**Kick-off: tracked stair-climbing robot with an arm, for search, rescue and bomb disposal**

Our customer is an integrator who equips rescue and EOD squads. Each squad gets its own sensors and accessories, so he needs places to add them. He will take two robots a year.

**Getting there**
- Climb and descend stairs up to 45°, with risers up to 200 mm and nosings up to 330 mm apart along the slope.
- Pass a 700 mm opening.
- Travel in a van bay 1.5 m long and 600 mm high.
- Weigh at most 100 kg without payload, so that four people can lift it.
- Drive at 0.5 m/s or more on the level.
- Survive coming down hard off a 200 mm step.

**Working there**
- Hold 5 kg level, 1.3 m out from the arm's mounting.
- Grip objects up to 100 mm wide.
- Give the operator sight, heat, CO2 and two-way voice at the hand.
- Run 1.5 hours on 24 V at a mean of 200 W.
- Change a battery pack or a damaged running-gear unit on site with hand tools.

**Safety and surroundings**
- Emergency stop in the manner of ISO 13850. After a stop or a power loss the robot must not roll down a stair, and the arm must not fall.
- Dusty, gritty buildings with wet floors, 0 to 40 °C. No immersion.

**Given interfaces**
- The customer's laser scanner must be the highest item. It has a 50 x 50 mm foot with four M3 threads on a 44 mm circle, is 57 mm high and takes 12 V.
- His sensors speak RS-232 or Ethernet. The operator link is 5 GHz 802.11a.

**Cost:** EUR 45,000 per robot for material, bought parts and labour. No tooling budget.

**Means:** We are a small machine builder with CNC mills, lathes, a saw, a press brake, welding and plastic printers. Within reach are foundries, moulders, laser and water-jet cutters, gear cutters, grinders, platers, rubber and board suppliers.

---

**What the stair and the load ask**

I size the drives at the limit: 100 kg plus 5 kg.
- 45° slope: 105 × 9.81 × sin 45° = 728 N along it.
- Standing on the ends of its running gear: half of 1,030 N at each end.
- Arm: 5 kg at full stretch, plus its own weight.

**1. Three nosings under it, and a nose that lifts**

Three nosing gaps are 3 × 330 = 990 mm. A fixed track that long would fit the van, but its end axle stands only 97 mm up, and a 200 mm riser would stop it. So I use two main tracks with axles 495 mm apart, and four tracked flippers 298 mm long. Laid flat, the tracks bear over 495 + 2 × 298 = 1,092 mm.

The flippers lie outside the main tracks, which makes the robot 600 mm wide. Front and rear flippers share one plane and would meet if both folded inward. The controller therefore lets one pair lean inward only while the other stands upright or points outward. A pair laid inward ends 495 − 298 − 85 − 97 = 15 mm short of the other's root, or 9 mm with its track fully tensioned.

**2. One motor a side for three tracks**

Separate motors in the flippers would add four units; at the track motor's 2.5 kg that is 10 kg. Instead, each side's 250 W gearmotor turns a hollow hub by chain, 14 to 22 teeth. The hub carries two main sprockets and one flipper sprocket. The flipper shaft passes through it.
- Lasting torque: 0.38 × 43 × 22/14 × 0.73 = 19 N m a side; peak 70.
- 45° at the limit: 728/2 × 0.0648 = 23.6 N m. A long steep climb therefore runs above the lasting rating.
- Motor brake: 0.6 × 43 × 22/14 = 41 N m, so it holds.

**3. Chain and hose instead of moulded belts**

Moulded belts need tools, and the budget has none. I use 08B-1 roller chain with tabs. Each of the 262 cleats is an aluminium channel and a length of 22 mm rubber hose. The price is many screws.

Main chains run on acetal rails below and an acetal shoe above, which two M8 jacks raise to take up wear. Sprockets, except the steel drive pinions, are 7075, which saves mass over steel; all but the two drive sprockets are hard-anodised. Grit will wear their teeth sooner, so they are inspection items.

**4. Two equal sides, turned end for end**

The motors are 212 mm long and the inner walls only 168 mm apart. Each motor therefore passes through the opposite wall. Turning one side end for end puts the left motor behind and the right one in front, and the same side parts serve left and right. Walls are 10 mm and side frames 8 mm 6061 plate, joined by bulkheads and skins. Battery bays lie between them.

**5. A flipper joint that holds, then gives**

Standing on the four tips asks 105 × 9.81 / 2 × 0.298 = 154 N m a pair. A 30:1 worm behind an 81:1 gearmotor gives 14.5 × 30 × 0.37 = 160 N m, 250 at its peak. An end that carries more than 160 / 0.298 = 537 N, as it may under an outstretched arm, draws on that peak to rise. A spur train would lean on its brake alone; this single-start worm also resists being driven back.

A rigid worm would take a landing on its teeth. So the bronze rim is gripped between two steel cones, drawn together by six sprung screws of 2.4 kN. With friction of 0.1 it slips at 2 × 0.1 × 14,400 × 0.0266 / sin 15° = about 300 N m. If one flipper takes it all, the 19 mm square end of the 42CrMo4 shaft sees 300 / (0.208 × 0.019³) = 210 MPa. An encoder on the shaft keeps the angle after a slip.

**6. The same worm twice more, but not at the shoulder**

Waist and elbow use the same worm size with a 51:1 motor: 100 N m lasting. One worm and one set of cutters for four joints serve the cost aim.
- Elbow: the payload asks 5 × 9.81 × 1.034 = 51 N m.
- Waist: the loaded arm straight out across a 45° slope asks about 140 × sin 45° = 99 N m. That is the limit.

At the shoulder, each 0.1 mm of tooth play on a 37.5 mm wheel radius becomes 4 mm at 1.5 m. A size 25 strain wave set avoids that: 1.3 × 160 × 0.68 = 141 N m. The payload takes 5 × 9.81 × 1.494 = 73 N m. I estimate that the arm itself uses the rest. The flexspline's screws alone would hold an estimated 230 N m by friction, against a 229 N m peak. A diamond-coated shim between flexspline and trunnion should at least double that, to 460 N m.

**7. A forearm that pushes straight in**

With a fixed forearm the shoulder-to-hand length would be 460 + 606 + 168 = 1,234 mm, short of 1.3 m. A longer one would also need two joints moving to push straight into a gap. Two telescopic tubes add 260 mm, driven by a Tr8x2 screw. The middles of guide ring and bush stay 140 mm apart at full stroke. The forearm folds back over the upper arm for travel.

**8. Wrist and jaws**

Pitch needs 5 × 9.81 × 0.168 = 8.2 N m plus the hand's weight. A flat strain wave set gives 0.2 × 100 × 0.5 = 10. Roll uses a pair of equal spur gears, 9.5 N m. With the hand bent, the payload asks the same 8.2 N m of the roll and would turn it after a stop, so the roll motor has a spring brake: 0.05 × 516 = 26 N m.

The gears' teeth reach 8 mm past their plate and could catch a finger. A printed guard in two halves covers both. It would hide the wrist camera's view, so a 12 mm riser lifts the lens 10 mm above it.

The gripper's worm turns both four-bar fingers and locks them. At 100 N a jaw, 5 kg needs friction of 49 / 200 = 0.25, hence rubber pads. The jaws open to 119 mm.

**9. Power that fails safe**

Two 11.1 V, 20 Ah packs in series each have an 80 A fuse. The stop button drops a latch that only a separate reset button sets again. The latch opens the contactor and removes every driver's enable, so spring brakes close on tracks, flippers, waist, shoulder, elbow, wrist pitch and wrist roll. The slide's screw and the gripper's worm lock themselves.

**10. Leads across moving joints**

A 25 mm slip ring sits in the hollow waist spindle. The slide's conduit rolls between a trough and an eye. The elbow and wrist have loose loops. The scanner stands on a 35 mm mast; a raised arm will block part of its view. Spare M3 fixings on plinth, upper arm, wrist and the mast's lowest collar take the integrator's accessories.

**Making two a year**
- Plates: laser-cut 6061, then bored and drilled where bearings or threads need it.
- Hubs, bearing housings, shafts: turned. Gear cases, clamps, shoulder block: milled.
- Jaws, search head, cable trough, gear guard, camera riser: printed PA12, which needs no mould.
- End covers and battery trays: bent 5052.
- Bought: chains, worm wheels, strain wave sets, motors, brakes, bearings, drivers, sensors.

**Putting it together**
1. Set the clutches with a torque wrench, then build the worm gearboxes round their shafts.
2. Fit the electronics to the floor, then the left side, motors, gearboxes and board tray. Close with the right side.
3. Wind on the chains and screw on cleats as links come round a sprocket.
4. Push on the flippers. One M6 screw at the shaft end holds each.
5. Fit deck and mast, then the finished arm.
6. Zero the encoders; test stop, slope and payload.

For a pack change, remove the side panel's six screws, draw the panel about 10 mm out and slide it up between the main and the flipper cleats, which overlap its ends. Then free the plug and two thumb screws.

**Check against the brief**
- Stairs: span met, 1,092 mm. Torque is within the peak but above the lasting 19 N m, so the motors' overload time must be worked out for the longest flight; if it is too short, they must be larger. Climbing time and balance to be tested.
- Opening: met, 600 mm.
- Van bay: met, 1,274 mm with flippers flat and fully tensioned, 529 mm high.
- Mass: met, 77 kg specified. My fuller estimate is 86 kg, to be weighed.
- Speed: met, 9.77 rad/s × 0.0648 m = 0.63 m/s at 24 V, and 0.59 at the packs' nominal 22.2 V.
- Hard landing: to be tested.
- 5 kg at 1.3 m: met with the brakes closed and the load's centre between the jaws. The shoulder asks at most 5 × 9.81 × 1.3 + 68 = 132 N m of its brake's 1.2 × 160 = 192, the wrist 8.2 N m plus the hand's weight, of its brake's 0.14 × 100 = 14. Holding it on the motors alone isn't shown: they last at 141 and 10 N m, and the weights of arm and hand are estimates. Both must be weighed, and lightened if they ask more; the wrist has little torque to spare for a load held farther out. At the full 1.5 m the shoulder has no lasting torque left.
- 100 mm grip: met, 119 mm.
- Sight, heat, CO2, voice: met, all in the search head.
- 1.5 hours: 444 Wh / 200 W = 2.2 h; to be tested.
- Site changes: met with hand tools for packs, whole flippers and single cleats; missed for a main track's hubs and sprockets, which need the workshop, since their bearings are pressed. I ask the buyer whether that is enough; if not, the hubs' bearings must slide out of their housings, so that the unscrewed side frame and then the hubs with their sprockets can be drawn off. Those fits have to be worked out, and the model doesn't have them.
- Stop: to be tested, and with it the slip torque of the shoulder's flexspline joint with its shim. Until then the shoulder's zero must be checked after a stop at full reach. The stop circuit's performance level, at least c by ISO 13850, is still to be calculated.
- Dust, wet floors, temperature: to be tested. The hull drains, the plinth is vented, and the wrist gears' guard keeps out fingers but not dust. If grit does harm there, the vents need filters and the guard a seal, which the model lacks.
- Scanner: fits and is the highest item with the arm folded; missed while the arm is raised. A fixed mast taller than the raised arm would not fit the van, so I ask the buyer whether highest with the arm folded is enough.
- 802.11a link and RS-232: met, with two serial ports free for added sensors.
- Ethernet for added sensors: met, with three free ports. The robot itself takes five, all that a five-port switch has, so an eight-port one sits in the right battery bay.
- Places for accessories: met, eight spare M3 threads. Two 12 V sockets on the power board, each fused at 1 A, feed added sensors: 2 × 12 = 24 W. The robot's own 12 V loads take about 66 W of the converter's 96 W. With the sockets' 24 W, that leaves only 6 W over, so the robot's own loads must be measured before both sockets are fully used. A sensor that draws more needs a supply of its own. The slip ring has no ways for their leads, so wired sensors belong on plinth and mast.
- Cost: not costed; prices and hours have to be added up against the EUR 45,000 before release. Equal sides, the shared worm, chain tracks and tool-free processes serve it.

design.py (build123d, millimetres) builds the pieces and their assembly, and ends with product, the parts list, where each made piece names the folder of its shop programs. Part 1 of 6:

FILE: design.py
"""Tracked search-and-rescue robot: two main tracks, four flippers, a folding six-axis arm and a sensor mast. The front is at -x."""

from collections import defaultdict
from contextlib import contextmanager
from functools import cache
from math import acos, asin, atan2, copysign, cos, degrees, hypot, pi, radians, sin, tan
from re import findall

from build123d import *


UP, DOWN, FORE, AFT, LEFT, RIGHT = (0, 0, 1), (0, 0, -1), (-1, 0, 0), (1, 0, 0), (0, -1, 0), (0, 1, 0)
FLIP = Rot(180, 0, 0)
HANGING = (Align.CENTER, Align.CENTER, Align.MAX)
STANDING = (Align.CENTER, Align.CENTER, Align.MIN)


def circle_of(count, across, start=0):
    return [(across / 2 * cos(radians(start + 360 * k / count)), across / 2 * sin(radians(start + 360 * k / count))) for k in range(count)]


def grid(xs, ys):
    return [(x, y) for x in xs for y in ys]


def both(*values):
    return [s * v for v in values for s in (-1, 1)]


def on(points, z):
    return [(x, y, z) for x, y in points]


def shifted(points, dx, dy=0):
    return [(x + dx, y + dy) for x, y in points]


def pitch_radius(teeth):
    return PITCH / 2 / sin(pi / teeth)


# ---- Fasteners and bearings
CLEARANCE = {3: 3.4, 4: 4.5, 5: 5.5, 6: 6.6, 8: 9}
TAP_DEPTH = {3: 9, 4: 12, 5: 14, 6: 18, 8: 24}
THREAD_PITCH = {3: 0.5, 4: 0.7, 5: 0.8, 6: 1.0, 8: 1.25}
SINK = 2.24  # ISO 10642 head, in diameters
SLIP, WIDE_SLIP, TUBE_PLAY = 0.03, 0.07, 0.3  # play of pilots and keyed seats, of large ones, and in a drawn tube
GLUE_GAP = 0.06
FLAT_PLAY, FLAT_BAND = 0.05, 0.02  # play across a shaft's milled flats, and the tolerance of each flat
TIGHT, SNUG = 0.02, 0.01  # interference of N7 and m5 seats, and of k5 journals
LEAD_IN = 0.4
BEARINGS = {  # bore, outside, width
    "6908": (40, 62, 12), "6811": (55, 72, 9), "6808": (40, 52, 7), "6005": (25, 47, 12), "7202": (15, 35, 11),
    "6002": (15, 32, 9), "6902": (15, 28, 7), "6802": (15, 24, 5), "685": (5, 11, 5), "RB2008": (20, 36, 8), "6805": (25, 37, 7), "32908": (40, 62, 15),
    "6806": (30, 42, 7), "688": (8, 16, 5)}
LIGHT_SEATS, LIGHT_JOURNALS = ("6005", "6902", "6802", "6805", "6806", "688", "685"), ("6002", "688", "685")  # half as tight, so that these small bearings keep their play
SEATS = {size: (outside - (TIGHT / 2 if size in LIGHT_SEATS else TIGHT), width) for size, (_, outside, width) in BEARINGS.items()}  # housing bore, depth
SLIDING_SEATS = {size: BEARINGS[size][1] + SNUG for size in ("7202", "32908", "RB2008")}  # H7: these outer rings slide, and a shim sets them or a plate clamps them
TRUNNION_JOURNAL = BEARINGS["6808"][0] - 2 * SNUG  # g6: the shoulder's inner rings stand still under their load, so the trunnions slide in
JOURNALS = {size: inside + (SNUG / 2 if size in LIGHT_JOURNALS else SNUG) for size, (inside, _, _) in BEARINGS.items()}
HUB_KEY, WHEEL_KEY, WAIST_KEY, MOTOR_KEY, GRIP_KEY, ROLL_KEY = (8, 7, 18), (8, 7, 28), (8, 7, 22), (5, 5, 28), (4, 4, 14), (3, 3, 14)  # DIN 6885: width, height, length
WORM_KEY = (4, 4, 16)
SQUARE_ENDED = [WHEEL_KEY, WORM_KEY]  # form B, which bears over its whole length; the others are form A
KEY_SEAT = {8: 4, 5: 3, 4: 2.5, 3: 1.8}  # DIN 6885 depth in the shaft

# ---- Tracks: ISO 606 08B-1 chain with a tab on every second link
PITCH, ROLLER_D, CHAIN_INSIDE, LINK_T, TAB_HEIGHT, TAB_HOLE = 12.7, 8.5, 7.8, 1.5, 8.9, 12.7
TRACK_TEETH, TIP_TEETH, DRIVE_TEETH, PINION_TEETH = 32, 26, 22, 14
MAIN_LINKS, FLIPPER_LINKS, DRIVE_LINKS = 110, 76, 38
SPROCKET_T, SPROCKET_BOSS, TOOTH_RISE = 7, 13, 2.8
TOOTH_RELIEF = (1.3, 5.6)  # ISO 606 side relief: off each side at the tip, and how far down it runs
CHANNEL_W, CHANNEL_H, CHANNEL_T = 25, 10, 1.5
HOSE_D, HOSE_WALL, HOSE_HOLE, CLEAT_HOLE = 22, 2.5, 6.3, 4.3
MAIN_CLEAT, FLIPPER_CLEAT = 120, 65
NUT_BASE, NUT_BARREL = (8, 22, 1.2), (6.5, 2.3)  # tee nut in the hose: its barrel clamps channel to tab, its base holds the rubber
NUT_HOLES = {"Main": [(0, 0)], "Flipper": grid([0], both(TAB_HOLE))}  # a flipper's cleat takes one double nut
HOSE_OUT = TAB_HEIGHT + CHANNEL_T + HOSE_D / 2
AXLE_X = (MAIN_LINKS - TRACK_TEETH) * PITCH / 4
AXLE_Z = pitch_radius(TRACK_TEETH) + HOSE_OUT + HOSE_D / 2
FLIPPER_LENGTH = 298.2
FRONT_LIFT = 16
REAR_DROP = degrees(asin((pitch_radius(TRACK_TEETH) - pitch_radius(TIP_TEETH)) / FLIPPER_LENGTH))  # its lower run lies on the floor

# ---- One side of the hull: x along it, y up from the axles, z outward from the middle
WALL_Z, WALL_T, FRAME_Z, FRAME_T, FRAME_R, PANEL_T = 84, 10, 204, 8, 54, 2
FLOOR_Y, TOP_Y, NOSE_X, NOSE_CUT, FLOOR_T, DECK_T, COVER_T = -52, 75, 324, 36, 4, 5, 2
DECK_Y = WALL_Z + WALL_T + 2.5
TRACK_Z, CHAIN_APART, DRIVE_CHAIN_Z = 160, 56, 58
CHAIN_Z = [TRACK_Z + z for z in both(CHAIN_APART / 2)]
MAIN_TAB_HOLE = CHAIN_APART / 2 + TAB_HOLE
SPONSON_W, SPONSON_Z = FRAME_Z - WALL_Z - WALL_T, (FRAME_Z + WALL_Z + WALL_T) / 2
BULKHEAD_X, BULKHEAD_T, BULKHEAD_Y, SKIN_T = 168, 8, 47, 4
SKIN_LENGTH, PANEL_LENGTH = 2 * BULKHEAD_X + BULKHEAD_T, 360
RAIL_W, RAIL_T, RAIL_RIB = 30, 4.6, 7
RAIL_NOSE, RAIL_R, RAIL_TONGUE = 23, 40, 14  # the rib's noses fall away by 7.3, as far as a stair's edge lifts the chain
RAIL_H = round(pitch_radius(TRACK_TEETH) - ROLLER_D / 2 - 0.2 - BULKHEAD_Y - SKIN_T, 1)
RAIL_SCREWS = [(-150, 9), (-50, -9), (50, 9), (150, -9)]
JACK_X, JACK_LENGTH, JACK_WASHER, JACK_NUT = 182, 80, (8.4, 16, 1.6), (13, 6.8, 2.4)  # the jacks lift the shoe by up to 46, which takes up one cleat's pitch
JACK_BLOCK, JACK_BLOCK_Y, JACK_BLOCK_SCREWS = (20, 25, 24), 28, both(6.5)
SHOE_R, SHOE_NOSE, SHOE_FORK, SHOE_GROOVE = 25, 18, 9, (6, 3.8)  # the groove clears the chain's side plates
RAIL_PLACES = [SPONSON_Z - z for z in CHAIN_Z]
SKIN_SCREWS = grid(both(BULKHEAD_X), both(22, 46))
TENONS_X, TENON_W = both(52), 30  # the sponson's floor bears on wall and frame by these
WALL_WINDOW, WINDOW_R, GUARD_T, DOOR = ((-78, 150), (-34, 42)), 12, 1.5, (both(155), (-30, 39))  # cable way and battery door
BULKHEAD_SCREWS = grid(both(BULKHEAD_X), both(28))
PANEL_SCREWS = grid((-138, 0, 138), both(46))
HOUSING_D, HOUSING_FLANGE, HOUSING_SCREWS = 72, 8, circle_of(6, 82)
FLOOR_SCREWS_X, TOP_SCREWS_X, DOWEL_X, DOWEL_D, DOWEL_DEPTH = both(30, 75, 185, 280), (30, 165, 305), 235, 6, 12
COVER_SCREWS = [(NOSE_X, 55, 0), (NOSE_X, 5, 0), (NOSE_X - NOSE_CUT / 2, FLOOR_Y + NOSE_CUT / 2, -45)]  # x, y, slope
MOTOR_AT, MOTOR_D, MOTOR_LENGTH, MOTOR_Z, BRACKET_T = (122.3, -12), 62, 212, 38, 10  # 1.5 clear of the chain's 17 long pins
MOTOR_PILOT, MOTOR_SHAFT, MOTOR_SCREWS = 40, 14, circle_of(4, 52, 45)  # face of a 62 mm planetary gearhead
MOTOR_FEET, MOTOR_TRAVEL = (-30, 0, 30), 5  # slots in the floor take up 2% of the drive chain
MOTOR_SHAFT_LENGTH, MOTOR_KEY_Z, PINION_POSTS = 39, 23, grid(both(44), [0])
TIE_AT, TIE_D, TIE_SUNK = (305, 42), 18, 6  # the bar between the walls that takes a flipper gearbox's torque
BATTERY, BATTERY_AT, CRADLE_T, STRAP_T, STRAP_W = (165, 62, 55), (14, -18), 1.5, 3, 25
XT90, XT90_AT, XT90_PITCH, PLUG_HOOD = (10, 21, 8), (15, 33), 11, (13, 13)  # the pack's socket: width, height, depth
BATTERY_PAD, PAD_FREE = 10, 15  # soft sponge, squeezed by a third
STRAP_SCREWS = shifted(grid(both(BATTERY[0] / 2 + 5), [0]), *BATTERY_AT)
HUB_D, HUB_BORE, HUB_Z, HUB_COLLAR, BUSH = 40, 26, (54, 269), 46, (25, 28, 20)
BUSH_FLANGE, END_PLAY = (35, 1.5), 0.4  # the flanges take the flippers' side thrust
LIP_SEAL = (40, 52, 5)
COLLAR_Z = (CHAIN_Z[0] + SPROCKET_T / 2 + SPROCKET_BOSS, CHAIN_Z[1] - SPROCKET_T / 2 - SPROCKET_BOSS)
HUB_BEARING_Z = (WALL_Z, FRAME_Z + FRAME_T - BEARINGS["6908"][2])
INNER_SPACER = CHAIN_Z[0] - SPROCKET_T / 2 - HUB_BEARING_Z[0] - BEARINGS["6908"][2]
OUTER_SPACER = HUB_BEARING_Z[1] - CHAIN_Z[1] - SPROCKET_T / 2 - END_PLAY

# ---- Flipper: x from the root axle to the tip, z outward
FLIPPER_Z, PLATE_T, BLOCK_T, GUIDE_T = 265, 4, 25, 6
PLATE_Z = (FLIPPER_Z - GUIDE_T / 2 - BLOCK_T - PLATE_T, FLIPPER_Z + GUIDE_T / 2 + BLOCK_T)
PLATE_ROOT_R, PLATE_TIP_R, BLOCK_X, BLOCK_SIZE = 49, 46, 155, (102, 76)
BLOCK_SCREWS = grid((-45, -9, 27), both(32))
BLOCK_TAPS = [(-x, y) for x, y in BLOCK_SCREWS]
ROOT_SCREWS, COLLAR_SCREWS = circle_of(6, 54, 30), circle_of(4, 80, 45)
DISC_D, DISC_T, TONGUE_W, TONGUE_BACK, TONGUE_T, WINDOW_X, JACK_Z = 66, 3, 20, 31, 12, (-40, 16), -3.5
LOCK_SCREWS, TIP_TRAVEL = circle_of(4, 48, 45), WINDOW_X[1] - TONGUE_W / 2
SHAFT_D, END_SQUARE, SQUARE_R, END_LENGTH, END_HUB, CAP_D = 25, 19, 1.5, 23.5, 26, 28
SHAFT_SHOULDER = PLATE_Z[1] + PLATE_T - END_HUB
ROOT_BOSS_Z = FLIPPER_Z - SPROCKET_T / 2 - SPROCKET_BOSS
KEYED_MIDDLE = SPROCKET_BOSS / 2  # from a sprocket's teeth to the middle of its bore
HUB_KEY_Z = (DRIVE_CHAIN_Z + KEYED_MIDDLE, CHAIN_Z[0] + KEYED_MIDDLE, CHAIN_Z[1] - KEYED_MIDDLE, FLIPPER_Z - KEYED_MIDDLE)

# ---- Worm gearbox of the flippers, the waist and the elbow: z along the output, the worm along x above it
WORM_MODULE, WHEEL_TEETH, WORM_PD, WHEEL_W, WORM_LENGTH = 2.5, 30, 29, 22, 36
WORM_Y = (WORM_MODULE * WHEEL_TEETH + WORM_PD) / 2
CASE_R, CASE_ROOM, CASE_Z, LID_Z, CASE_X, CASE_TOP, CASE_BEARING_Z = 49, 83, 29, 21, (-44, 39), 74, 15
WORM_BEARING_X, WORM_END, FLANGE_T, FLANGE_W = 22, 52, 10, 44
WORM_SHAFT, WORM_SHAFT_LENGTH, COUPLING_D, MOTOR_SPACER_T = 12, 21, 20, 20  # a keyed sleeve joins gearhead and worm: 156 MPa on its keyway at 22.5 N m
LID_SCREWS = [p for p in circle_of(6, 90.5, 30) if p[1] < 40]
CASE_FEET, CASE_BOLTS = circle_of(4, 72, 45), grid(both(16), both(16))
GEARMOTOR_D, GEARMOTOR_LENGTH, GEARMOTOR_PILOT, GEARMOTOR_SCREWS = 42, 145, 25, circle_of(4, 35, 20)  # face of a 42 mm planetary gearhead
SEALING_CAP = (26, 4)  # shuts the far end of the worm's bore
WORM_SHIM = (25, 35, 0.5)  # picked at assembly, 0.1 to 1, for no end play
CLUTCH_R, CLUTCH_ANGLE, CLUTCH_GAP, CLUTCH_SEAT_Z = 28, 15, 1.5, 5.5  # a flipper's wheel is gripped between two greased cones; 6 x 2.4 kN let it slip at 300 N m
CLUTCH_SCREWS, CLUTCH_TAPS, CLUTCH_SPRING, SPRING_DISCS, SPRING_FREE = circle_of(3, 41, 30), circle_of(3, 41, -30), (4.3, 9, 4.5), 4, 5.2
ENCODER_ANGLE = 55
RING_ENCODERS = {"Flipper encoder": (66, 36, 8, circle_of(2, 57, ENCODER_ANGLE)), "Pitch encoder": (39, 16, 3, circle_of(2, 31, 90))}  # outside, magnet ring, thickness, screws

# ---- Lightening: pockets in the plates' inner faces, each set with its depth and its spans in x and y
POCKET_R = 10
PLATE_POCKETS = 2, [((52, 98), both(30)), ((112, 198), both(24)), ((212, 250), both(30))]
DECK_POCKETS = 3, [((24, 250), (-10, 34)), ((24, 74), (42, 76)), ((118, 198), (42, 76)), ((24, 76), (-76, -44)), ((176, 250), (-76, -18))]
BASE_POCKETS = 3.5, [((-120, -64), both(68)), ((-56, 0), both(68))]  # behind the screws that take the arm's moment
ROOF_POCKETS = 2.5, [((x - 50, x + 50), both(46)) for x in (-106, 0, 106)]
BULKHEAD_POCKETS = 5, [(both(35), (-28, 12))]
SHAFT_NECK_D, SHAFT_NECK_Z, SHAFT_NECK_TAPER = 21, (80, 244), 8  # between a hub's two bushes: 165 MPa when the clutch slips, against 210 in the squares

# ---- Plinth and turret: x, y as the robot, z up from the hull's top edge
BASE_T, DECK_SPLIT, PLINTH_X, STEP_X, PLINTH_Y, SIDE_T, PLINTH_T = 6, 12, (-300, 8), -104, 75, 6, 3
PLINTH_LOW, PLINTH_HIGH, WAIST_X = 60, 74, -214
SIDE_Y = PLINTH_Y + SIDE_T / 2
SIDE_FEET, TOP_SCREWS, FIN_SCREWS = (-285, -230, -175, -120, -65, -10), (-288, -235, -180, -122), (-90, -48, -6)
FRONT_SCREWS, RISER_SCREWS, BACK_SCREWS = (16, 44), (68.5,), (18, 56)
TOP_FIXINGS = grid([-294], (50, 62))  # two spare fixings, outside the turret's sweep
FIN_BASE, FIN_H, FIN_T, FIN_PITCH, FIN_COUNT = 4, 8, 3, 10, 15
SIDE_FIN_BASE, SIDE_FIN_H, SIDE_FIN_COUNT, SIDE_FIN_SCREWS = 1.5, 3, 4, grid(both(30), both(FIN_PITCH))
SIDE_FINS_AT = ((STEP_X + PLINTH_X[1]) / 2, PLINTH_HIGH - 17)
PLINTH_VENTS, VENT_D = [(-271 + 27.5 * k, 4) for k in range(10)] + grid([-271], (16, 28, 40)), 3
DECK_GAP, DECK_SEAL = 2, 3  # foam tape between deck and arm base, squeezed by a third
PANEL_HOLE, SOCKETS = 22, {"Arm power connector": (-16, 36), "Arm connector": (52, 36)}  # 22 mm panel fittings, M22 x 1
SPINDLE_D, SPINDLE_FLANGE, SPINDLE_BORE, SPINDLE_SCREWS = BEARINGS["32908"][0], (76, 5), 26, circle_of(6, 60, 30)
WAIST_HUB_Z, WAIST_SEAL, WAIST_FOOT, LEAD_SLOT, LEAD_RISE_X = 11.5, (45, 55, 3), CASE_Z + 6, (72, 17), 65  # the case's floor holds a lip seal under the lower bearing
TABLE_Z, TABLE_T, TABLE_R, TABLE_FLAT, TABLE_SCREWS = CASE_Z + 1, 12, 70, 50, both(10, 30)
TABLE_SCREWS_DOWN, TABLE_DOWELS = 5, both(43)  # the dowels take the shoulder's torque, 2.7 kN each at its peak
SLIP_RING_D, SLIP_RING_LENGTH, SLIP_RING_STUB, SLIP_RING_EARS, SLIP_RING_SCREWS = 25, 46, (12, 6), (45, 10, 2), circle_of(2, 35, 90)
CLIP_T, CLIP_GROOVE_D, CLIP_GROOVE_W = 1.75, 37.5, 1.85  # DIN 471 40 x 1.75 under the wheel
CLIP_GROOVE_Z = (-WAIST_HUB_Z - CLIP_T, CLIP_GROOVE_W - WAIST_HUB_Z - CLIP_T)
WAIST_SHIM = (50, 62, CASE_Z + CLIP_GROOVE_Z[0] - BEARINGS["32908"][2])  # picked at assembly for 0.03 of preload

# ---- Shoulder drum: z along its axis, the gear on the +z side
SHOULDER_AHEAD, SHOULDER_UP, ARM_SLOPE = 18, 49, 1.5
DRUM_R, BLOCK_Z, DRUM_Z, CHEEK_Z, CHEEK_T, CHEEK_R = 47, 29, 66, 67, 10, 42
TUBE_UP, LUG_X, SOCKET_X, UPPER_DRIVER_X = 17, 95, 50, 87
SPLINE_D, SPLINE_Z, SPLINE_SCREWS, FLEX_SCREWS = 85, (24, 34), circle_of(16, 75, 22.5), circle_of(8, 30)  # size 25 high-torque strain wave set; class 12.9 screws, M4 at 4.5 N m and M6 at 18.4
STATOR_D, STATOR_Z, ROTOR_D, ROTOR_BORE, WEB_Z = 76, (-27, 0), 45, 19, (6, 14)
END_PLATE_Z, BRAKE_Z, BRAKE_D, ROTOR_END, ROTOR_FLAT = -37, (-51, -39), 56, 12, 5
MOTOR_CUP_SCREWS, BRAKE_SCREWS, ENCODER_SCREWS = circle_of(6, 85, 30), circle_of(3, 46, 90), circle_of(2, 34)
TRUNNION_Z, TRUNNION_D, TRUNNION_FLANGE, TRUNNION_SCREWS = 58, 44, (76, 8), circle_of(6, 60, 30)
FLEX_PILOT = (14, 5)  # the flexspline's H6 bore, and the length of the spigot in it
FRICTION_SHIM = (14.2, 39, 0.1)  # between flexspline and trunnion: the bare joint would slip at the drive's peak
UPPER_LENGTH, UPPER_D, TUBE_WALL, SOCKET_D, SOCKET_DEPTH = 460, 50, 2, 56, 45
UPPER_END = UPPER_LENGTH + CASE_X[0] - FLANGE_T
UPPER_SCREWS_X, DRIVER_LEADS_X, LEAD_HOLE = (84, UPPER_END - SOCKET_DEPTH / 2), (150, 177), 12
JUNCTION_X, UPPER_TIES_X, ARM_CABLE_D, TIE_BAND, TIE_HEAD = 75, (163.5, 210), 8, (3.6, 1), (6, 4)
SIGHT_X, SIGHT_HOLE, UPPER_FIXINGS_X = 225, 20, (110, 150)  # the plugged hole and two spare fixings on top of the tube
JOINT_D, JOINT_T, JOINT_PILOT, JOINT_SCREWS = 72, 5, 3, circle_of(8, 64, 22.5)  # the elbow's gearbox and motor come off the tube here

# ---- Forearm: z from the elbow toward the wrist, y up, x to the near side
FOREARM_UP, TUBES_APART, OUTER_D, INNER_D, OUTER_Z = 105, 44, 31.7, 25, (-45, 470)
OUTER_STOCK, INNER_STOCK, CLAMP_PLAY = (32, 1.8), (INNER_D, 1.8), 0.05  # drawn tubes, outside and wall, ground to size
INNER_GROUND = INNER_D - 0.14  # running play in the bushes, glue line in the sockets
TUBES_X = both(TUBES_APART / 2)
CLAMP_SIZE, CLAMP_T, CLAMP_SLIT, CLAMP_SIDE_Y = (92, 44), 20, 5, both(15.5)
CLAMP_MIDDLES = (-33, 33, 328, 388)
ELBOW_SHOULDER, ELBOW_PLATE_T = CASE_Z + 1, 10
STROKE, MOUNT_Z, PISTON_LENGTH, PISTON_END, SCREW_D, SCREW_LEAD, NUT_D = 260, (45, 55), 30, 10, 8, 2, 12
BUSH_Z, GUIDE_GROOVE, STOP_LENGTH, WIPER = OUTER_Z[1] - BUSH[2], (2, 8), 10, (33, 3)  # guide ring and bush stay 140 apart at full stroke
FOREARM_DRIVER_X, MOUNT_PILOT, MOUNT_SCREWS = -10, 12.5, circle_of(3, 20)
TROUGH_Z, TROUGH_WALL, TROUGH_BACK, TROUGH_H, TROUGH_LIP = (110, 316), 2, 4, 17, 6  # the slide's conduit rolls in a trough behind the far tube
CONDUIT_D, EYE_D, EYE_Y, EYE_T, P_CLIP = 12, 15, 33, 16, (10, 8, 0.8)  # the clip: screw to cable, width, thickness
P_CLIP_HIGH = ARM_CABLE_D / 2 + P_CLIP[2]
YOKE_Z, YOKE_SIZE, YOKE_SOCKET, ROLL_PLATE_T = (495, 539), (75, 44), 20, 6
INNER_Z = (MOUNT_Z[1] + PISTON_END, YOKE_Z[0] + YOKE_SOCKET)
YOKE_BOLTS, YOKE_CAMERA_Z, YOKE_JUNCTION_Z, YOKE_DRIVER_Z = grid(both(31), both(16)), 527, 499, 521
ROLL_MODULE, ROLL_TEETH, ROLL_GEAR_W, ROLL_MOTOR_D, ROLL_SHAFT = 1.5, 38, 8, 36, 10
ROLL_APART, ROLL_GEAR_Z = ROLL_MODULE * ROLL_TEETH, YOKE_Z[1] + ROLL_PLATE_T + 1
ROLL_MOTOR_SCREWS, STEM_SCREWS = circle_of(4, 28, 45), circle_of(4, 35, 45)
ROLL_BORE, RETAINER_SCREWS, RETAINER_T, ROLL_TIES_Z, LEAD_D = 8, circle_of(4, 14.5), 3, (457, 470), 4
GEAR_GUARD_R, GEAR_GUARD_WALL, GEAR_GUARD_SCREWS_X, CAMERA_RISER = 33.5, 2, (12, 52), (38, 12, 12)  # the riser lifts the wrist camera's view over the guard

# ---- Wrist: z along the pitch axis, x toward the tool
WRIST_Z, WRIST_DOWN, BARREL_R, BARREL_Z, COVER_Z, STEM_D, NECK_X = 606, 79.5, 32, 29, 32, 44, 34
STEM_X = WRIST_Z - ROLL_GEAR_Z - ROLL_GEAR_W
WRIST_BOSS, BOSS_PAD, STEM_FIXINGS = (20, 1.5), 14, (-46, both(22))  # two spare fixings on top of the stem: x, angles
PITCH_SPLINE_D, PITCH_SPLINE_Z, PITCH_SPLINE_SCREWS = 60, (10.5, 15.5), circle_of(8, 54, 22.5)  # flat size 17 strain wave set, 60 x 12.5
PITCH_FLEX_Z, PITCH_FLEX_BOSS, PITCH_FLEX_BORE, PITCH_FLEX_SCREWS = 23, (27, 2), 11, circle_of(8, 19.5, 22.5)
PITCH_STATOR_D, PITCH_STATOR_Z, PITCH_ROTOR, PITCH_WEB_Z = 48, (-11, 2.5), (10, 28), (3.5, 9.5)
PITCH_SHAFT_D, PITCH_FLAT, PITCH_BRAKE_D, PITCH_BRAKE_Z, PITCH_BRAKE_SCREWS = 8, 3.3, 39, (-28, -14.5), circle_of(3, 32)
BRAKE_COVER_SCREWS, PITCH_LEAD_HOLE = circle_of(4, 54, 45), (-9, 9.5)  # the leads' way from the motor into the hollow stem: z, diameter
WRIST_CHEEK_Z, WRIST_CHEEK_T, PALM_SCREWS_X, HAND_OUT = COVER_Z + 2.5, 6, (40, 58), 3
PALM_SCREWS, CHEEK_CLIP = shifted(grid(PALM_SCREWS_X, [0]), HAND_OUT), (18, -P_CLIP[0])

# ---- Gripper: x toward the tool, y across the jaws, z toward the search head
PALM_X, PALM_BASE, PALM_LEG, PALM_Z, GRIP_PLATE_T = (32, 74), 8, 11.5, 15, 4
GRIP_LEAD_AT, GRIP_LEAD_HOLE = (52, 0), 14
GRIP_MODULE, GRIP_TEETH, GRIP_WORM_PD, GRIP_WHEEL_W, GRIP_WORM_LENGTH = 1, 31, 14, 10, 18
PIVOT = (92, -(GRIP_MODULE * GRIP_TEETH + GRIP_WORM_PD) / 2)
LINK_OFFSET, FINGER_LENGTH, FINGER_SHUT, FINGER_SWING, PIN_D = (-16, -16), 50, 14, 86, 5
LINK_PIVOT = (PIVOT[0] + LINK_OFFSET[0], PIVOT[1] + LINK_OFFSET[1])
LINK_Z, CRANK_Z, FINGER_T, CRANK_SEAT, CRANK_FLATS, JOURNAL_D = 6, 10.5, 4, 10, 7.5, 6
JAW_LENGTH, JAW_W, JAW_FACE, JAW_HEEL, PAD_T, TOE_IN = 42, 28, 10.4, 7, 2, 1  # the tips meet first
ARBOR_D = 12
NOSE_BLOCK_X, GRIP_PLATE_SCREWS, NOSE_SCREWS, GRIP_SERVO_SCREWS = (107, 116), grid((49, 70), both(27)), grid([111.5], both(5)), grid(both(15), both(9))
THRUST_BEARING = (6, 14, 5)  # F6-14M; the worm pushes on it with 650 N at a grip of 100 N
HEAD_X, HEAD_W, HEAD_H, HEAD_WALL, HEAD_LEAD_Z = (34, 102), 64, 22, 2, 5.6
HEAD_EYES = {"Head camera": (0, 16, 18, 12), "Thermal camera": (19, 12, 10, 8), "Head lamp": (-19, 12, 8, 10)}  # y, size, length, lens
HEAD_BOARD, HEAD_BOARD_X, HEAD_SPACER, SMALL_HEADER_H = (44, 44), 59, 2, 4.3
HEAD_SOCKETS = {"arm": (-2.5, -18.5), "Head camera": (14, 0), "Thermal camera": (7.5, 18.5), "Speaker": (-6, 18.5), "CO2 sensor": (8, -18.5), "Head lamp": (17, -9)}

# ---- Rear deck and mast: z up from the deck
MAST_X, MAST_D, MAST_TOP, FOOT_D, FOOT_H, FOOT_SOCKET = 301, 35, 290, 46, 85, 45
FOOT_SCREWS, SCANNER_SCREWS = circle_of(4, 34, 45), circle_of(4, 44, 45)
COLLAR_T, COLLAR_PAD, COLLAR_SCREW_Y = 12, 22, -26
COLLARS = ((FOOT_H, 0), (214, 0), (272, 180))  # height, heading
MAST_LEADS, MAST_LEAD_HOLE = (198, 256), 13
DECK_FITTINGS = {"Stop button": (153, -45), "Isolator": (100, -45), "Antenna": (308, 58), "Arm connector": (96, 58),
                 "Reset button": (280, -62)}  # low behind the track, and reached from the rear
GROMMET_AT, GROMMET_HOLE, PLUG_OUT, PLUG_LEAN = (36, -27), 18, (25, 22), 20  # a right-angle plug's outlet: from the panel, from its axis
COIL_AT, COIL_R, COIL_TURNS, COIL_TIES, COIL_BUNDLE = (166, 20), 44, 3, (-60, 0, 180), (6.2, 21)  # the arm's data cable; the bundle's width and height
LOOM_TIES_X, LOOM_Y, LOOM_BUNDLE = (83, 169, 260), -27, (3.7, 10.8)  # the buttons' and the mast's leads are tied under the deck, clear of the left drive chain

# ---- Bought electrical units, each with two ears: length, width, height, keyed sockets, grams, finish
EAR, EAR_T, PLUG = 8, 2, (8, 8, 4)
UNITS = {
    "Track driver": (84, 70, 24, 6, 190, "aluminium", "dual DC motor driver 24 V, 2 x 30 A, 60 A peak, RS-232, with overvoltage clamp, two brake outputs and a 12 V enable input that cuts bridges and brake outputs"),
    "Flipper driver": (84, 60, 24, 8, 170, "aluminium", "dual DC motor driver 24 V, 2 x 15 A, 30 A peak, RS-232, with two brake outputs and a 12 V enable input that cuts bridges and brake outputs"),
    "Bus bars": (94, 16, 16, 8, 120, "black plastic", "covered plus and minus bus bars 150 A, four studs each"),
    "Contactor": (48, 38, 34, 3, 150, "black plastic", "DC contactor 100 A, 12 V coil with suppressor"),
    "Converter": (60, 38, 20, 3, 110, "aluminium", "DC/DC converter 24 V to 12 V 8 A"),
    "Main fuse": (40, 18, 16, 2, 40, "black plastic", "bolt-in fuse 80 A with holder"),
    "Branch fuses": (72, 24, 20, 6, 60, "black plastic", "blade fuse block with return bar: 30 A for the arm, 20 A for the waist, 7.5 A for the converter"),
    "Inertial unit": (30, 24, 12, 2, 20, "orange plastic", "inertial measurement unit 5 V, RS-232"),
    "Computer": (72, 70, 34, 2, 280, "dark grey paint", "fanless computer 12 V 15 W"),
    "Video server": (72, 70, 30, 7, 190, "dark grey paint", "four-channel video server 12 V 6 W with two-way audio"),
    "Serial server": (72, 52, 22, 5, 120, "blue paint", "serial device server RS-232 to Ethernet 12 V 2 W"),
    "Network switch": (84, 24, 36, 6, 140, "dark grey paint", "eight-port Ethernet switch 12 V 4 W, three ports at its ends"),
    "Access point": (70, 44, 16, 3, 90, "aluminium", "802.11a access point module 12 V 6 W with SMA antenna socket"),
    "Waist driver": (62, 40, 15, 4, 60, "aluminium", "DC servo driver 24 V 15 A, 20 A peak, CAN, with brake output and enable input"),
    "Shoulder junction": (38, 36, 18, 0, 40, "black plastic", "junction box with 40 A terminals, keyed sockets and a blade fuse of 7.5 A for the forearm"),
    "Upper arm driver": (42, 74, 15, 1, 90, "black plastic", "two-axis servo driver 24 V, 2 x 15 A, 20 A peak, CAN, with two brake outputs and enable input"),
    "Forearm junction": (22, 28, 16, 1, 12, "black plastic", "junction box with 10 A terminals and keyed sockets"),
    "Forearm driver": (58, 36, 14, 0, 45, "aluminium", "two-axis DC servo driver 24 V, 2 x 4 A, CAN, with brake output and enable input"),
    "Pitch driver": (22, 32, 10, 0, 15, "aluminium", "brushless servo driver 24 V 3 A, 6 A peak, CAN, with brake output and enable input"),
    "Front lamp": (44, 18, 12, 0, 30, "white plastic", "LED lamp 12 V 5 W"),
    "Front camera": (22, 22, 8, 0, 12, "black plastic", "CCD board camera 12 V 1 W"),
    "Rear camera": (22, 22, 20, 0, 25, "black plastic", "CCD camera 12 V 1 W"),
    "Wrist camera": (22, 22, 20, 0, 25, "white plastic", "CCD camera 12 V 1 W, side view"),
    "Wrist junction": (22, 32, 16, 1, 18, "black plastic", "junction box with keyed sockets and micro fuses: 5 A for the wrist pitch, 3 A for the gripper, 1 A for 12 V"),
}
FLOOR_UNITS = {"Track driver": (-44, -28, 90), "Flipper driver": (39, -28, -90), "Bus bars": (0, -26, 90), "Contactor": (-35, 50, 180), "Converter": (38, 50, 180)}  # x, y, heading
SIDE_SOCKETS = {  # face, place along it
    "Shoulder junction": [(AFT, 11), (FORE, 11), (FORE, -11), (LEFT, 0)], "Upper arm driver": [(RIGHT, 0), (RIGHT, 12), (RIGHT, -12), (FORE, -23)],
    "Forearm junction": [(FORE, 8), (FORE, -8)], "Forearm driver": [(AFT, -13), (AFT, 13), (FORE, -13)],
    "Wrist junction": [(LEFT, 0), (AFT, 11), (AFT, -11), (FORE, -11)], "Pitch driver": [(LEFT, 0), (FORE, -11)],
    "Network switch": [(AFT, 8), (AFT, -8), (FORE, -8)]}  # free, for added sensors, and clear of the way to the ears' screws
WAIST_DRIVER_AT, IMU_AT, ACCESS_POINT_AT, LAMP_AT = (-50, 0, 90), (52, 44, 90), (248, 60, 0), (0, 42, 0)
COMPUTER_AT, SERVER_AT = (-12, 0, 90), (-158, 48, 0)
BAY_UNITS = {"Main fuse": (54, 40, 0), "Network switch": (-26, 38, 0)}  # on the left, the branch fuses take the switch's place
TRAY_SIZE, TRAY_T, TRAY_POST, TRAY_POSTS = (132, 164), 3, 65, grid(both(60), both(78))
BOARD_T, BOARD_SPACER, CONTROLLER, POWER_BOARD, HEADER_H = 1.6, 6, (56, 70), (100, 60), 7
CONTROLLERS_AT, POWER_BOARD_AT = grid(both(31), [-37]), (-13, 44)
CONTROLLER_SOCKETS = dict(zip(("5 V", "host", "stop", "track", "flipper", "CAN"), grid(both(23), (16, 0, -16))))
POWER_SOCKETS = dict(zip(("12 V", "left", "right", "switch", "left serial", "right serial", "scanner", "arm", "radio", "5 V a", "5 V b", "5 V c", "button", "reset", "enable", "coil", "track run", "flipper run", "arm run", "sensor a", "sensor b"),
                         [(-42, 0)] + grid(range(-35, 36, 10), [24]) + grid((-32, -22, -12, 0, 11, 22, 34), [-24]) + grid([44], (-11, 0, 11)) + grid([-42], both(11))))


# ---- Features that many pieces share
def drill(points, normal, d, depth):
    with Locations(*[Plane(p, z_dir=normal) for p in points]):
        Cylinder(d / 2, depth, align=HANGING, mode=Mode.SUBTRACT)


def tap(points, normal, m, depth=None):
    drill(points, normal, m, depth or TAP_DEPTH[m])


def clear(points, normal, m, depth):
    drill(points, normal, CLEARANCE[m], depth)


def sink(points, normal, m, depth):
    clear(points, normal, m, depth)
    with Locations(*[Plane(p, z_dir=normal) for p in points]):
        Cone(m / 2, SINK * m / 2, (SINK - 1) * m / 2, align=HANGING, mode=Mode.SUBTRACT)


def seat(points, normal, d, depth):
    """A bored or reamed H7 hole with its lead-in."""
    drill(points, normal, d, depth)
    with Locations(*[Plane(p, z_dir=normal) for p in points]):
        Cone(d / 2 - LEAD_IN, d / 2 + LEAD_IN, 2 * LEAD_IN, align=HANGING, mode=Mode.SUBTRACT)


def drill_points(points, normal, d):
    with Locations(*[Plane(p, z_dir=normal) for p in points]):
        Cone(0, d / 2, 0.3 * d, align=HANGING, mode=Mode.SUBTRACT)


def disc(d, z0, z1, at=(0, 0), mode=Mode.ADD):
    with Locations((*at, z0)):
        Cylinder(d / 2, z1 - z0, align=STANDING, mode=mode)


def bore(d, z0, z1, at=(0, 0)):
    disc(d, z0, z1, at, Mode.SUBTRACT)


def block(xs, ys, zs, mode=Mode.ADD):
    with Locations((min(xs), min(ys), min(zs))):
        Box(*(abs(b - a) for a, b in (xs, ys, zs)), align=Align.MIN, mode=mode)


def window(xs, ys, radius, mode=Mode.SUBTRACT):
    with Locations((sum(xs) / 2, sum(ys) / 2)):
        RectangleRounded(abs(xs[1] - xs[0]), abs(ys[1] - ys[0]), radius, mode=mode)


def pocket_outlines(spans):
    with BuildSketch() as outlines:
        for xs, ys in spans:
            window(xs, ys, POCKET_R, Mode.ADD)
    return outlines.sketch


def lighten(pockets, top=None):
    """Pockets in a plate's underside, or in its face at top."""
    depth, spans = pockets
    extrude(Pos(0, 0, top - depth if top else 0) * pocket_outlines(spans), amount=depth, dir=UP, mode=Mode.SUBTRACT)


def belted(r0, r1, apart):
    """Two circles on the x axis and their tangents."""
    lean = asin((r0 - r1) / apart)
    near, far = (r0 * sin(lean), r0 * cos(lean)), (apart + r1 * sin(lean), r1 * cos(lean))
    with BuildSketch() as outline:
        with BuildLine():
            Line(near, far)
            ThreePointArc(far, (apart + r1, 0), (far[0], -far[1]))
            Line((far[0], -far[1]), (near[0], -near[1]))
            ThreePointArc((near[0], -near[1]), (-r0, 0), near)
        make_face()
    return outline.sketch


def broken(profile, edge=0.5):
    """A turned profile (radius, z), anticlockwise, with a lead-in chamfer on each outside corner."""
    out = []
    for a, b, c in zip(profile[-1:] + profile, profile, profile[1:] + profile[:1]):
        u, v = (b[0] - a[0], b[1] - a[1]), (c[0] - b[0], c[1] - b[1])
        lu, lv = hypot(*u), hypot(*v)
        size = edge if min(lu, lv) > 3 * edge else 0.3 if min(lu, lv) > 0.9 else 0
        if size and b[0] > 0 and u[0] * v[1] - u[1] * v[0] > 0.99 * lu * lv:
            out += [(b[0] - u[0] * size / lu, b[1] - u[1] * size / lu), (b[0] + v[0] * size / lv, b[1] + v[1] * size / lv)]
        else:
            out.append(b)
    return out


def stepped(outside, inside=None, edge=0.5):
    """The profile of a turned piece from its steps, each list running z, diameter, z, diameter ... z."""
    run = lambda steps: [(d / 2, z) for k, d in enumerate(steps[1::2]) for z in (steps[2 * k], steps[2 * k + 2])]
    return broken(run(outside) + run(inside or [outside[0], 0, outside[-1]])[::-1], edge)


def section(profile):
    with BuildSketch(Plane.XZ) as half:
        Polygon(*profile, align=None)
    return half.sketch


def groove(d, outside, ends):
    revolve(section([(d / 2, ends[0]), (outside / 2 + 1, ends[0]), (outside / 2 + 1, ends[1]), (d / 2, ends[1])]), Axis.Z, mode=Mode.SUBTRACT)


def seat_length(key):
    return key[2] + key[0] * (key in SQUARE_ENDED)


def key_seat(key, d, middles, side=1):
    with BuildSketch(Plane.YZ.offset(side * (d / 2 - KEY_SEAT[key[0]]))) as seats:
        with Locations(*[(0, z) for z in middles]):
            SlotOverall(seat_length(key), key[0], rotation=90)
    extrude(seats.sketch, amount=side * key[1], mode=Mode.SUBTRACT)


def keyway_top(key, d):
    return d / 2 + key[1] - KEY_SEAT[key[0]] + 0.3


def keyway(key, d, z0, z1, side=1):
    block((0, side * keyway_top(key, d)), both(key[0] / 2), (z0, z1), Mode.SUBTRACT)


def square_hole():
    with BuildSketch() as square:
        RectangleRounded(END_SQUARE, END_SQUARE, SQUARE_R)
    extrude(square.sketch, amount=END_HUB, mode=Mode.SUBTRACT)


def ears(name, at=(0, 0, 0)):
    return shifted(circle_of(2, UNITS[name][0] + EAR, at[2]), *at[:2])


def sockets(name):
    length, width, _, count = UNITS[name][:4]
    return [((k - (count - 1) / 2) * min(12, (length - 10) // max(count - 1, 1)), width / 2 - 8) for k in range(count)]


def side_sockets(name):
    """The middle of each socket in a unit's sides, and the way it faces."""
    length, width, high = UNITS[name][:3]
    return [((way[0] * length / 2 or along, way[1] * width / 2 or along, high / 2), way) for way, along in SIDE_SOCKETS.get(name, ())]


def board_holes(size):
    return grid(both(size[0] / 2 - 4), both(size[1] / 2 - 4))


def polar(r, angle):
    return r * cos(angle), r * sin(angle)


def gear_outline(module, teeth, backlash, addendum=1):
    """20 degree involute teeth, the first on +x."""
    r = module * teeth / 2
    base, root, tip = r * cos(radians(20)), r - 1.25 * module, r + addendum * module
    involute = lambda radius: tan(a := acos(base / radius)) - a
    half = lambda radius: (pi * module / 2 - backlash) / 2 / r + involute(r) - involute(radius)
    low = r - 0.8 * module
    flank = [(radius, half(radius)) for radius in (low, (low + r) / 2, r, (r + tip) / 2, tip)]
    foot = half(low) + 0.16 * module / r
    with BuildSketch() as outline:
        with BuildLine():
            for k in range(teeth):
                middle, step = 2 * pi * k / teeth, 2 * pi / teeth
                for s in (-1, 1):
                    Line(polar(root, middle + s * foot), polar(low, middle + s * half(low)))
                    Spline(*[polar(radius, middle + s * a) for radius, a in flank])
                ThreePointArc(polar(tip, middle - half(tip)), polar(tip, middle), polar(tip, middle + half(tip)))
                ThreePointArc(polar(root, middle + foot), polar(root, middle + step / 2), polar(root, middle + step - foot))
        make_face()
    return outline.sketch


def throated_rim(module, teeth, worm_pd, width):
    """The teeth of a bought right-handed worm wheel, whose throat and flanks wrap the worm; the flanks' hollow is left off"""
    twist = degrees(width / 2 * module / worm_pd / (module * teeth / 2))
    loft([Pos(0, 0, s * width / 2) * Rot(0, 0, s * twist) * gear_outline(module, teeth, 0.07, 1.3) for s in (-1, 1)], ruled=True)
    Torus((module * teeth + worm_pd) / 2, worm_pd / 2 - module, rotation=(0, 0, 180 / teeth), mode=Mode.SUBTRACT)


def worm_tool_tip(module):
    return round(pi * module / 2 - 2.5 * module * tan(radians(20)) + 0.04, 2)


def worm_blank(steps, module, edge=0.5):
    """Both ends of the thread are chamfered down to its root, which leaves no feather edge."""
    profile, more = stepped(steps, edge=edge), 2.3 * module - edge
    tip = max(r for r, _ in profile)
    return [(r, z - more * z / abs(z)) if r == tip else (r - more, z) if r > tip - 2 * edge else (r, z) for r, z in profile]


def worm_grooves(module, pd, length):
    """The right-handed groove of a single-start worm about z, turn by turn; it crosses +x at z = 0."""
    lead, root, top = pi * module, pd / 2 - 1.25 * module, pd / 2 + 1.1 * module
    narrow = worm_tool_tip(module) / 2
    wide = narrow + (top - root) * tan(radians(20))
    with BuildPart() as turn:
        sweep(section([(root, -narrow), (top, -wide), (top, wide), (root, narrow)]), Edge.make_helix(lead, lead, pd / 2), is_frenet=True)
    count = int(length / 2 / lead + 1.5)
    return [Pos(0, 0, k * lead) * turn.part for k in range(-count, count)]


def sprocket_outline(teeth):
    """ISO 606 08B teeth, the first on +x."""
    r, root, wrap, rise = pitch_radius(teeth), ROLLER_D / 2 + 0.1, radians(68), TOOTH_RISE + 0.4
    edge = (r - root * cos(wrap), root * sin(wrap))
    tip = (r + rise, edge[1] + (r + rise - edge[0]) / tan(wrap))
    at = lambda k, x, y: polar(hypot(x, y), atan2(y, x) + (2 * k + 1) * pi / teeth)
    with BuildSketch() as outline:
        with BuildLine():
            for k in range(teeth):
                ThreePointArc(at(k, edge[0], -edge[1]), at(k, r - root, 0), at(k, *edge))
                Polyline(at(k, *edge), at(k, *tip), at(k + 1, tip[0], -tip[1]), at(k + 1, edge[0], -edge[1]))
        make_face()
    return outline.sketch


def chain_pins(teeth0, teeth1, apart, links, first):
    """The pins of a chain round two sprockets on the x axis, anticlockwise, in step with a roller seat at the angle first."""
    r0, r1 = pitch_radius(teeth0), pitch_radius(teeth1)
    lean = asin((r0 - r1) / apart)
    wrap0, wrap1 = (pi + 2 * lean) * teeth0 / (2 * pi), (pi - 2 * lean) * teeth1 / (2 * pi)
    run, straight = (links - wrap0 - wrap1) / 2, apart * cos(lean)
    start, pins = ((radians(first) - pi / 2 + lean) * teeth0 / (2 * pi)) % 1 - 1, []
    for k in range(links):
        s = (start + k) % links
        if s < wrap0:
            pins.append(polar(r0, pi / 2 - lean + 2 * pi * s / teeth0))
        elif s < wrap0 + run:
            along = straight * (s - wrap0) / run
            pins.append((r0 * sin(lean) + along * cos(lean), along * sin(lean) - r0 * cos(lean)))
        elif s < wrap0 + run + wrap1:
            pins += shifted([polar(r1, lean - pi / 2 + 2 * pi * (s - wrap0 - run) / teeth1)], apart)
        else:
            along = straight * (links - s) / run
            pins.append((r0 * sin(lean) + along * cos(lean), r0 * cos(lean) - along * sin(lean)))
    return pins


def links_of(pins):
    """Each link's place: x along it, -y away from the sprockets."""
    return [Pos((a[0] + b[0]) / 2, (a[1] + b[1]) / 2) * Rot(0, 0, degrees(atan2(b[1] - a[1], b[0] - a[0]))) for a, b in zip(pins, pins[1:] + pins[:1])]


def far_tooth(pins, apart, teeth):
    """The angle of a tooth of the chain's second sprocket."""
    x, y = max(pins)
    return degrees(atan2(y, x - apart)) + 180 / teeth


FLIPPER_ANGLE = {"front": 180 - FRONT_LIFT, "rear": -REAR_DROP}
DRIVE_APART = hypot(AXLE_X - MOTOR_AT[0], MOTOR_AT[1])
DRIVE_ANGLE = degrees(atan2(MOTOR_AT[1], MOTOR_AT[0] - AXLE_X))
MAIN_PINS = chain_pins(TRACK_TEETH, TRACK_TEETH, 2 * AXLE_X, MAIN_LINKS, 180 / TRACK_TEETH)
FLIPPER_PINS = {end: chain_pins(TRACK_TEETH, TIP_TEETH, FLIPPER_LENGTH, FLIPPER_LINKS, 180 / TRACK_TEETH - angle) for end, angle in FLIPPER_ANGLE.items()}
DRIVE_PINS = chain_pins(DRIVE_TEETH, PINION_TEETH, DRIVE_APART, DRIVE_LINKS, 180 / DRIVE_TEETH - DRIVE_ANGLE)


# ---- Hull
def both_sides(points):
    """Places on the floor, from their x and z on one side; the two sides are the same, turned end for end."""
    return [(s * x, -s * z) for s in (1, -1) for x, z in points]


WALL_FEET = grid(FLOOR_SCREWS_X, [WALL_Z + WALL_T / 2])
MOTOR_BRACKET_FEET = grid([MOTOR_AT[0] + x for x in MOTOR_FEET], [MOTOR_Z + BRACKET_T / 2])
TOP_SCREWS_Y = both(WALL_Z + WALL_T / 2)
DOWELS = [(x, TOP_Y, WALL_T / 2) for x in both(DOWEL_X)]


def make_floor():
    with BuildPart() as floor:
        with BuildSketch():
            Rectangle(2 * (NOSE_X - NOSE_CUT), 2 * (WALL_Z + WALL_T))
            with Locations(*both_sides(shifted(MOTOR_BRACKET_FEET, -MOTOR_TRAVEL / 2))):
                SlotCenterToCenter(MOTOR_TRAVEL, CLEARANCE[5], mode=Mode.SUBTRACT)
        extrude(amount=FLOOR_T)
        clear(on(both_sides(WALL_FEET), 0), DOWN, 4, FLOOR_T)  # the tie bars line the walls up before these screws are tightened
        sink(on(TRAY_POSTS, 0), DOWN, 4, FLOOR_T)
        tap(on([p for name, at in FLOOR_UNITS.items() for p in ears(name, at)], FLOOR_T), UP, 3, FLOOR_T)
    return floor.part


def tenon_notches():
    with Locations(*grid(TENONS_X, [-BULKHEAD_Y])):
        Rectangle(TENON_W + 1, FRAME_R, align=(Align.CENTER, Align.MAX), mode=Mode.SUBTRACT)

def make_inner_wall():
    with BuildPart() as wall:
        with BuildSketch() as outline:
            half = [(NOSE_X - NOSE_CUT, FLOOR_Y), (NOSE_X, FLOOR_Y + NOSE_CUT), (NOSE_X, TOP_Y)]
            Polygon(*half, *[(-x, y) for x, y in half[::-1]], align=None)
            fillet([v for v in outline.vertices() if abs(v.Y - FLOOR_Y - NOSE_CUT) < 1], 4)
            window(*WALL_WINDOW, WINDOW_R)
            with Locations((MOTOR_TRAVEL / 2 - MOTOR_AT[0], MOTOR_AT[1])):
                SlotCenterToCenter(MOTOR_TRAVEL, MOTOR_D + 2, mode=Mode.SUBTRACT)  # the other side's motor passes here
            tenon_notches()  # the hull drains under the tenons
        extrude(amount=WALL_T)
        for x in both(AXLE_X):
            seat([(x, 0, 0)], DOWN, HOUSING_D, WALL_T)
            tap(on(shifted(HOUSING_SCREWS, x), 0), DOWN, 4, WALL_T)
        seat(on(grid(both(TIE_AT[0]), TIE_AT[1:]), 0), DOWN, TIE_D + SLIP, TIE_SUNK)
        sink(on(BULKHEAD_SCREWS, 0), DOWN, 5, WALL_T)
        tap(on(ears("Serial server", SERVER_AT), 0), DOWN, 3, 7)
        tap([(x, -BULKHEAD_Y, WALL_T / 2) for x in TENONS_X], LEFT, 3)
        tap([(x, FLOOR_Y, WALL_T / 2) for x in FLOOR_SCREWS_X], LEFT, 4)
        tap([(x, TOP_Y, WALL_T / 2) for x in both(*TOP_SCREWS_X)], RIGHT, 6)
        seat(DOWELS, RIGHT, DOWEL_D - TIGHT, DOWEL_DEPTH)
        drill_points([(x, y - DOWEL_DEPTH, z) for x, y, z in DOWELS], RIGHT, DOWEL_D - TIGHT)
        for x, y, slope in COVER_SCREWS:
            for s in (-1, 1):
                tap([(s * x, y, WALL_T / 2)], (s * cos(radians(slope)), sin(radians(slope)), 0), 4)
    return wall.part


def make_side_frame():
    with BuildPart() as frame:
        with BuildSketch():
            SlotCenterToCenter(2 * AXLE_X, 2 * FRAME_R)
            window(*DOOR, 10)
            tenon_notches()
            with Locations((-MOTOR_AT[0], MOTOR_AT[1])):
                Circle(MOTOR_D / 2 + 1, mode=Mode.SUBTRACT)  # the other side's motor is drawn out here
        extrude(amount=FRAME_T)
        seat(on(grid(both(AXLE_X), [0]), FRAME_T), UP, HOUSING_D, FRAME_T)
        tap(on(shifted(HOUSING_SCREWS, -AXLE_X) + shifted(HOUSING_SCREWS, AXLE_X) + PANEL_SCREWS, FRAME_T), UP, 4, FRAME_T)
        sink(on(BULKHEAD_SCREWS, FRAME_T), UP, 5, FRAME_T)
        tap([(x, -BULKHEAD_Y, FRAME_T / 2) for x in TENONS_X], LEFT, 3)
    return frame.part


def make_side_panel():
    with BuildPart() as panel:
        with BuildSketch():
            RectangleRounded(PANEL_LENGTH, 2 * FRAME_R, 4)
        extrude(amount=PANEL_T)
        clear(on(PANEL_SCREWS, PANEL_T), UP, 4, PANEL_T)
    return panel.part


def make_bulkhead():
    with BuildPart() as bulkhead:
        with BuildSketch():
            Rectangle(SPONSON_W, 2 * BULKHEAD_Y)
        extrude(amount=BULKHEAD_T)
        lighten(BULKHEAD_POCKETS, BULKHEAD_T)
        for s in (-1, 1):
            tap([(s * SPONSON_W / 2, y, BULKHEAD_T / 2) for x, y in BULKHEAD_SCREWS if x > 0], (s, 0, 0), 5)
            tap([(u, s * BULKHEAD_Y, BULKHEAD_T / 2) for x, u in SKIN_SCREWS if x > 0], (0, s, 0), 4)
        sink([(0, JACK_BLOCK_Y + y, BULKHEAD_T) for y in JACK_BLOCK_SCREWS], UP, 5, BULKHEAD_T)
        tap(on(ears("Computer", COMPUTER_AT), BULKHEAD_T), UP, 3, 5)
    return bulkhead.part


TENON_SCREWS = grid(TENONS_X, (SPONSON_W / 2 + WALL_T / 2, -SPONSON_W / 2 - FRAME_T / 2))
RAIL_END = SKIN_LENGTH / 2 + RAIL_NOSE


def make_sponson_roof():
    with BuildPart() as skin:
        block(both(SKIN_LENGTH / 2), both(SPONSON_W / 2), (0, SKIN_T))
        lighten(ROOF_POCKETS)
        sink(on(SKIN_SCREWS, SKIN_T), UP, 4, SKIN_T)
    return skin.part


def make_sponson_floor():
    with BuildPart() as skin:
        block(both(SKIN_LENGTH / 2), both(SPONSON_W / 2), (0, SKIN_T))
        for x in TENONS_X:
            block((x - TENON_W / 2, x + TENON_W / 2), (-SPONSON_W / 2 - FRAME_T, SPONSON_W / 2 + WALL_T), (0, SKIN_T))
        for y in RAIL_PLACES:
            block(both(RAIL_END), (y - RAIL_TONGUE / 2, y + RAIL_TONGUE / 2), (0, SKIN_T))  # tongues back the rails' noses
        sink(on(SKIN_SCREWS + [(-x, y) for x, y in STRAP_SCREWS], SKIN_T), UP, 4, SKIN_T)
        sink(on(TENON_SCREWS, SKIN_T), UP, 3, SKIN_T)
        for y in RAIL_PLACES:
            tap(on(shifted(RAIL_SCREWS, 0, y), SKIN_T), UP, 3, SKIN_T)
        bay_units = [*BAY_UNITS.items(), ("Branch fuses", BAY_UNITS["Network switch"])]  # one floor serves both sides
        tap(on([(-x, y) for name, at in bay_units for x, y in ears(name, at)], SKIN_T), UP, 3, SKIN_T)
    return skin.part


def nosed_outline(end, nose, radius):
    """A rail or shoe from the side, with a round nose at each end."""
    low = RAIL_H - radius * (1 - cos(asin(nose / radius)))
    with BuildSketch(Plane.XZ) as outline:
        with BuildLine():
            Polyline((-end, low), (-end, 0), (end, 0), (end, low))
            RadiusArc((end - nose, RAIL_H), (end, low), radius)
            Line((end - nose, RAIL_H), (nose - end, RAIL_H))
            RadiusArc((-end, low), (nose - end, RAIL_H), radius)
        make_face()
    return outline.sketch


def rail_blank():
    with BuildPart() as blank:
        block(both(SKIN_LENGTH / 2), both(RAIL_W / 2), (0, RAIL_T))
        block(both(RAIL_END), both(RAIL_RIB / 2), (0, RAIL_H))  # the chain's rollers run on this rib
    return blank.part


def make_chain_rail():
    with BuildPart() as rail:
        add(rail_blank())
        extrude(nosed_outline(RAIL_END, RAIL_NOSE, RAIL_R), amount=RAIL_W, both=True, mode=Mode.INTERSECT)
        sink(on(RAIL_SCREWS, RAIL_T), UP, 3, RAIL_T)
    return rail.part


SHOE_END, SHOE_W = JACK_X + SHOE_NOSE, CHAIN_APART + RAIL_RIB


def shoe_blank():
    """Both chains' rollers run on the ribs along its edges."""
    rib, (wide, deep) = SHOE_W / 2 - RAIL_RIB, SHOE_GROOVE
    with BuildPart() as blank:
        block(both(SHOE_END), both(SHOE_W / 2), (0, RAIL_H))
        for s in (-1, 1):
            block(both(SHOE_END), (s * rib, s * (rib - wide)), (RAIL_H - deep, RAIL_H), Mode.SUBTRACT)
        with BuildSketch():
            with Locations(*grid(both(SHOE_END), both(rib - wide / 2))):
                SlotCenterToCenter(2 * SHOE_FORK, wide)
        extrude(amount=RAIL_H, mode=Mode.SUBTRACT)
    return blank.part


def make_tension_shoe():
    with BuildPart() as shoe:
        add(shoe_blank())
        extrude(nosed_outline(SHOE_END, SHOE_NOSE, SHOE_R), amount=SHOE_W, both=True, mode=Mode.INTERSECT)
        clear(on(grid(both(JACK_X), [0]), RAIL_H), UP, 8, RAIL_H)
    return shoe.part


JACK_BLOCK_X, JACK_BLOCK_EDGE = BULKHEAD_X + BULKHEAD_T / 2, 8


def make_jack_block():
    long, wide, high = JACK_BLOCK
    with BuildPart() as nut:
        block((0, long), (JACK_BLOCK_EDGE - wide, JACK_BLOCK_EDGE), both(high / 2))
        tap([(JACK_X - JACK_BLOCK_X, 0, high / 2)], UP, 8, high)
        tap([(0, SPONSON_Z - TRACK_Z, z) for z in JACK_BLOCK_SCREWS], FORE, 5)
    return nut.part


COVER_R, COVER_SHORT = 3, 1


def make_end_cover():
    slope, radius, short = radians(45), COVER_R, COVER_SHORT
    with BuildPart() as cover:
        with BuildSketch(Plane.XY.offset(-WALL_Z - WALL_T)) as strip:
            knee, foot = (NOSE_X, FLOOR_Y + NOSE_CUT), (NOSE_X - NOSE_CUT + short, FLOOR_Y + short)
            outer_knee = (knee[0] + COVER_T, knee[1] - COVER_T * tan(slope / 2))
            Polygon(foot, (foot[0] + COVER_T * sin(slope), foot[1] - COVER_T * cos(slope)), outer_knee, (NOSE_X + COVER_T, TOP_Y), (NOSE_X, TOP_Y), knee, align=None)
            fillet(strip.vertices().sort_by_distance(knee)[0], radius)
            fillet(strip.vertices().sort_by_distance((outer_knee[0] + 1, outer_knee[1] - 0.4))[0], radius + COVER_T)
        extrude(amount=2 * (WALL_Z + WALL_T))
        for x, y, lean in COVER_SCREWS:
            clear([(x, y, z) for z in TOP_SCREWS_Y], (-cos(radians(lean)), -sin(radians(lean)), 0), 4, COVER_T)
    return cover.part


def make_motor_bracket():
    with BuildPart() as bracket:
        with BuildSketch() as outline:
            Polygon((-38, FLOOR_Y - MOTOR_AT[1]), (38, FLOOR_Y - MOTOR_AT[1]), (38, 34), (-38, 34), align=None)
            fillet(outline.vertices().group_by(Axis.Y)[-1], 24)
            SlotCenterPoint((0, 0), PINION_POSTS[1], 16)
        extrude(amount=BRACKET_T)
        seat([(0, 0, 0)], DOWN, MOTOR_PILOT, BRACKET_T)
        sink(on(MOTOR_SCREWS, BRACKET_T), UP, 5, BRACKET_T)
        tap(on(PINION_POSTS, 0), DOWN, 6, BRACKET_T)
        tap([(x, FLOOR_Y - MOTOR_AT[1], BRACKET_T / 2) for x in MOTOR_FEET], LEFT, 5)
    return bracket.part


PINION_CAP_Z = (MOTOR_SHAFT_LENGTH - BRACKET_T - BEARINGS["6805"][2], MOTOR_SHAFT_LENGTH - BRACKET_T + 1)
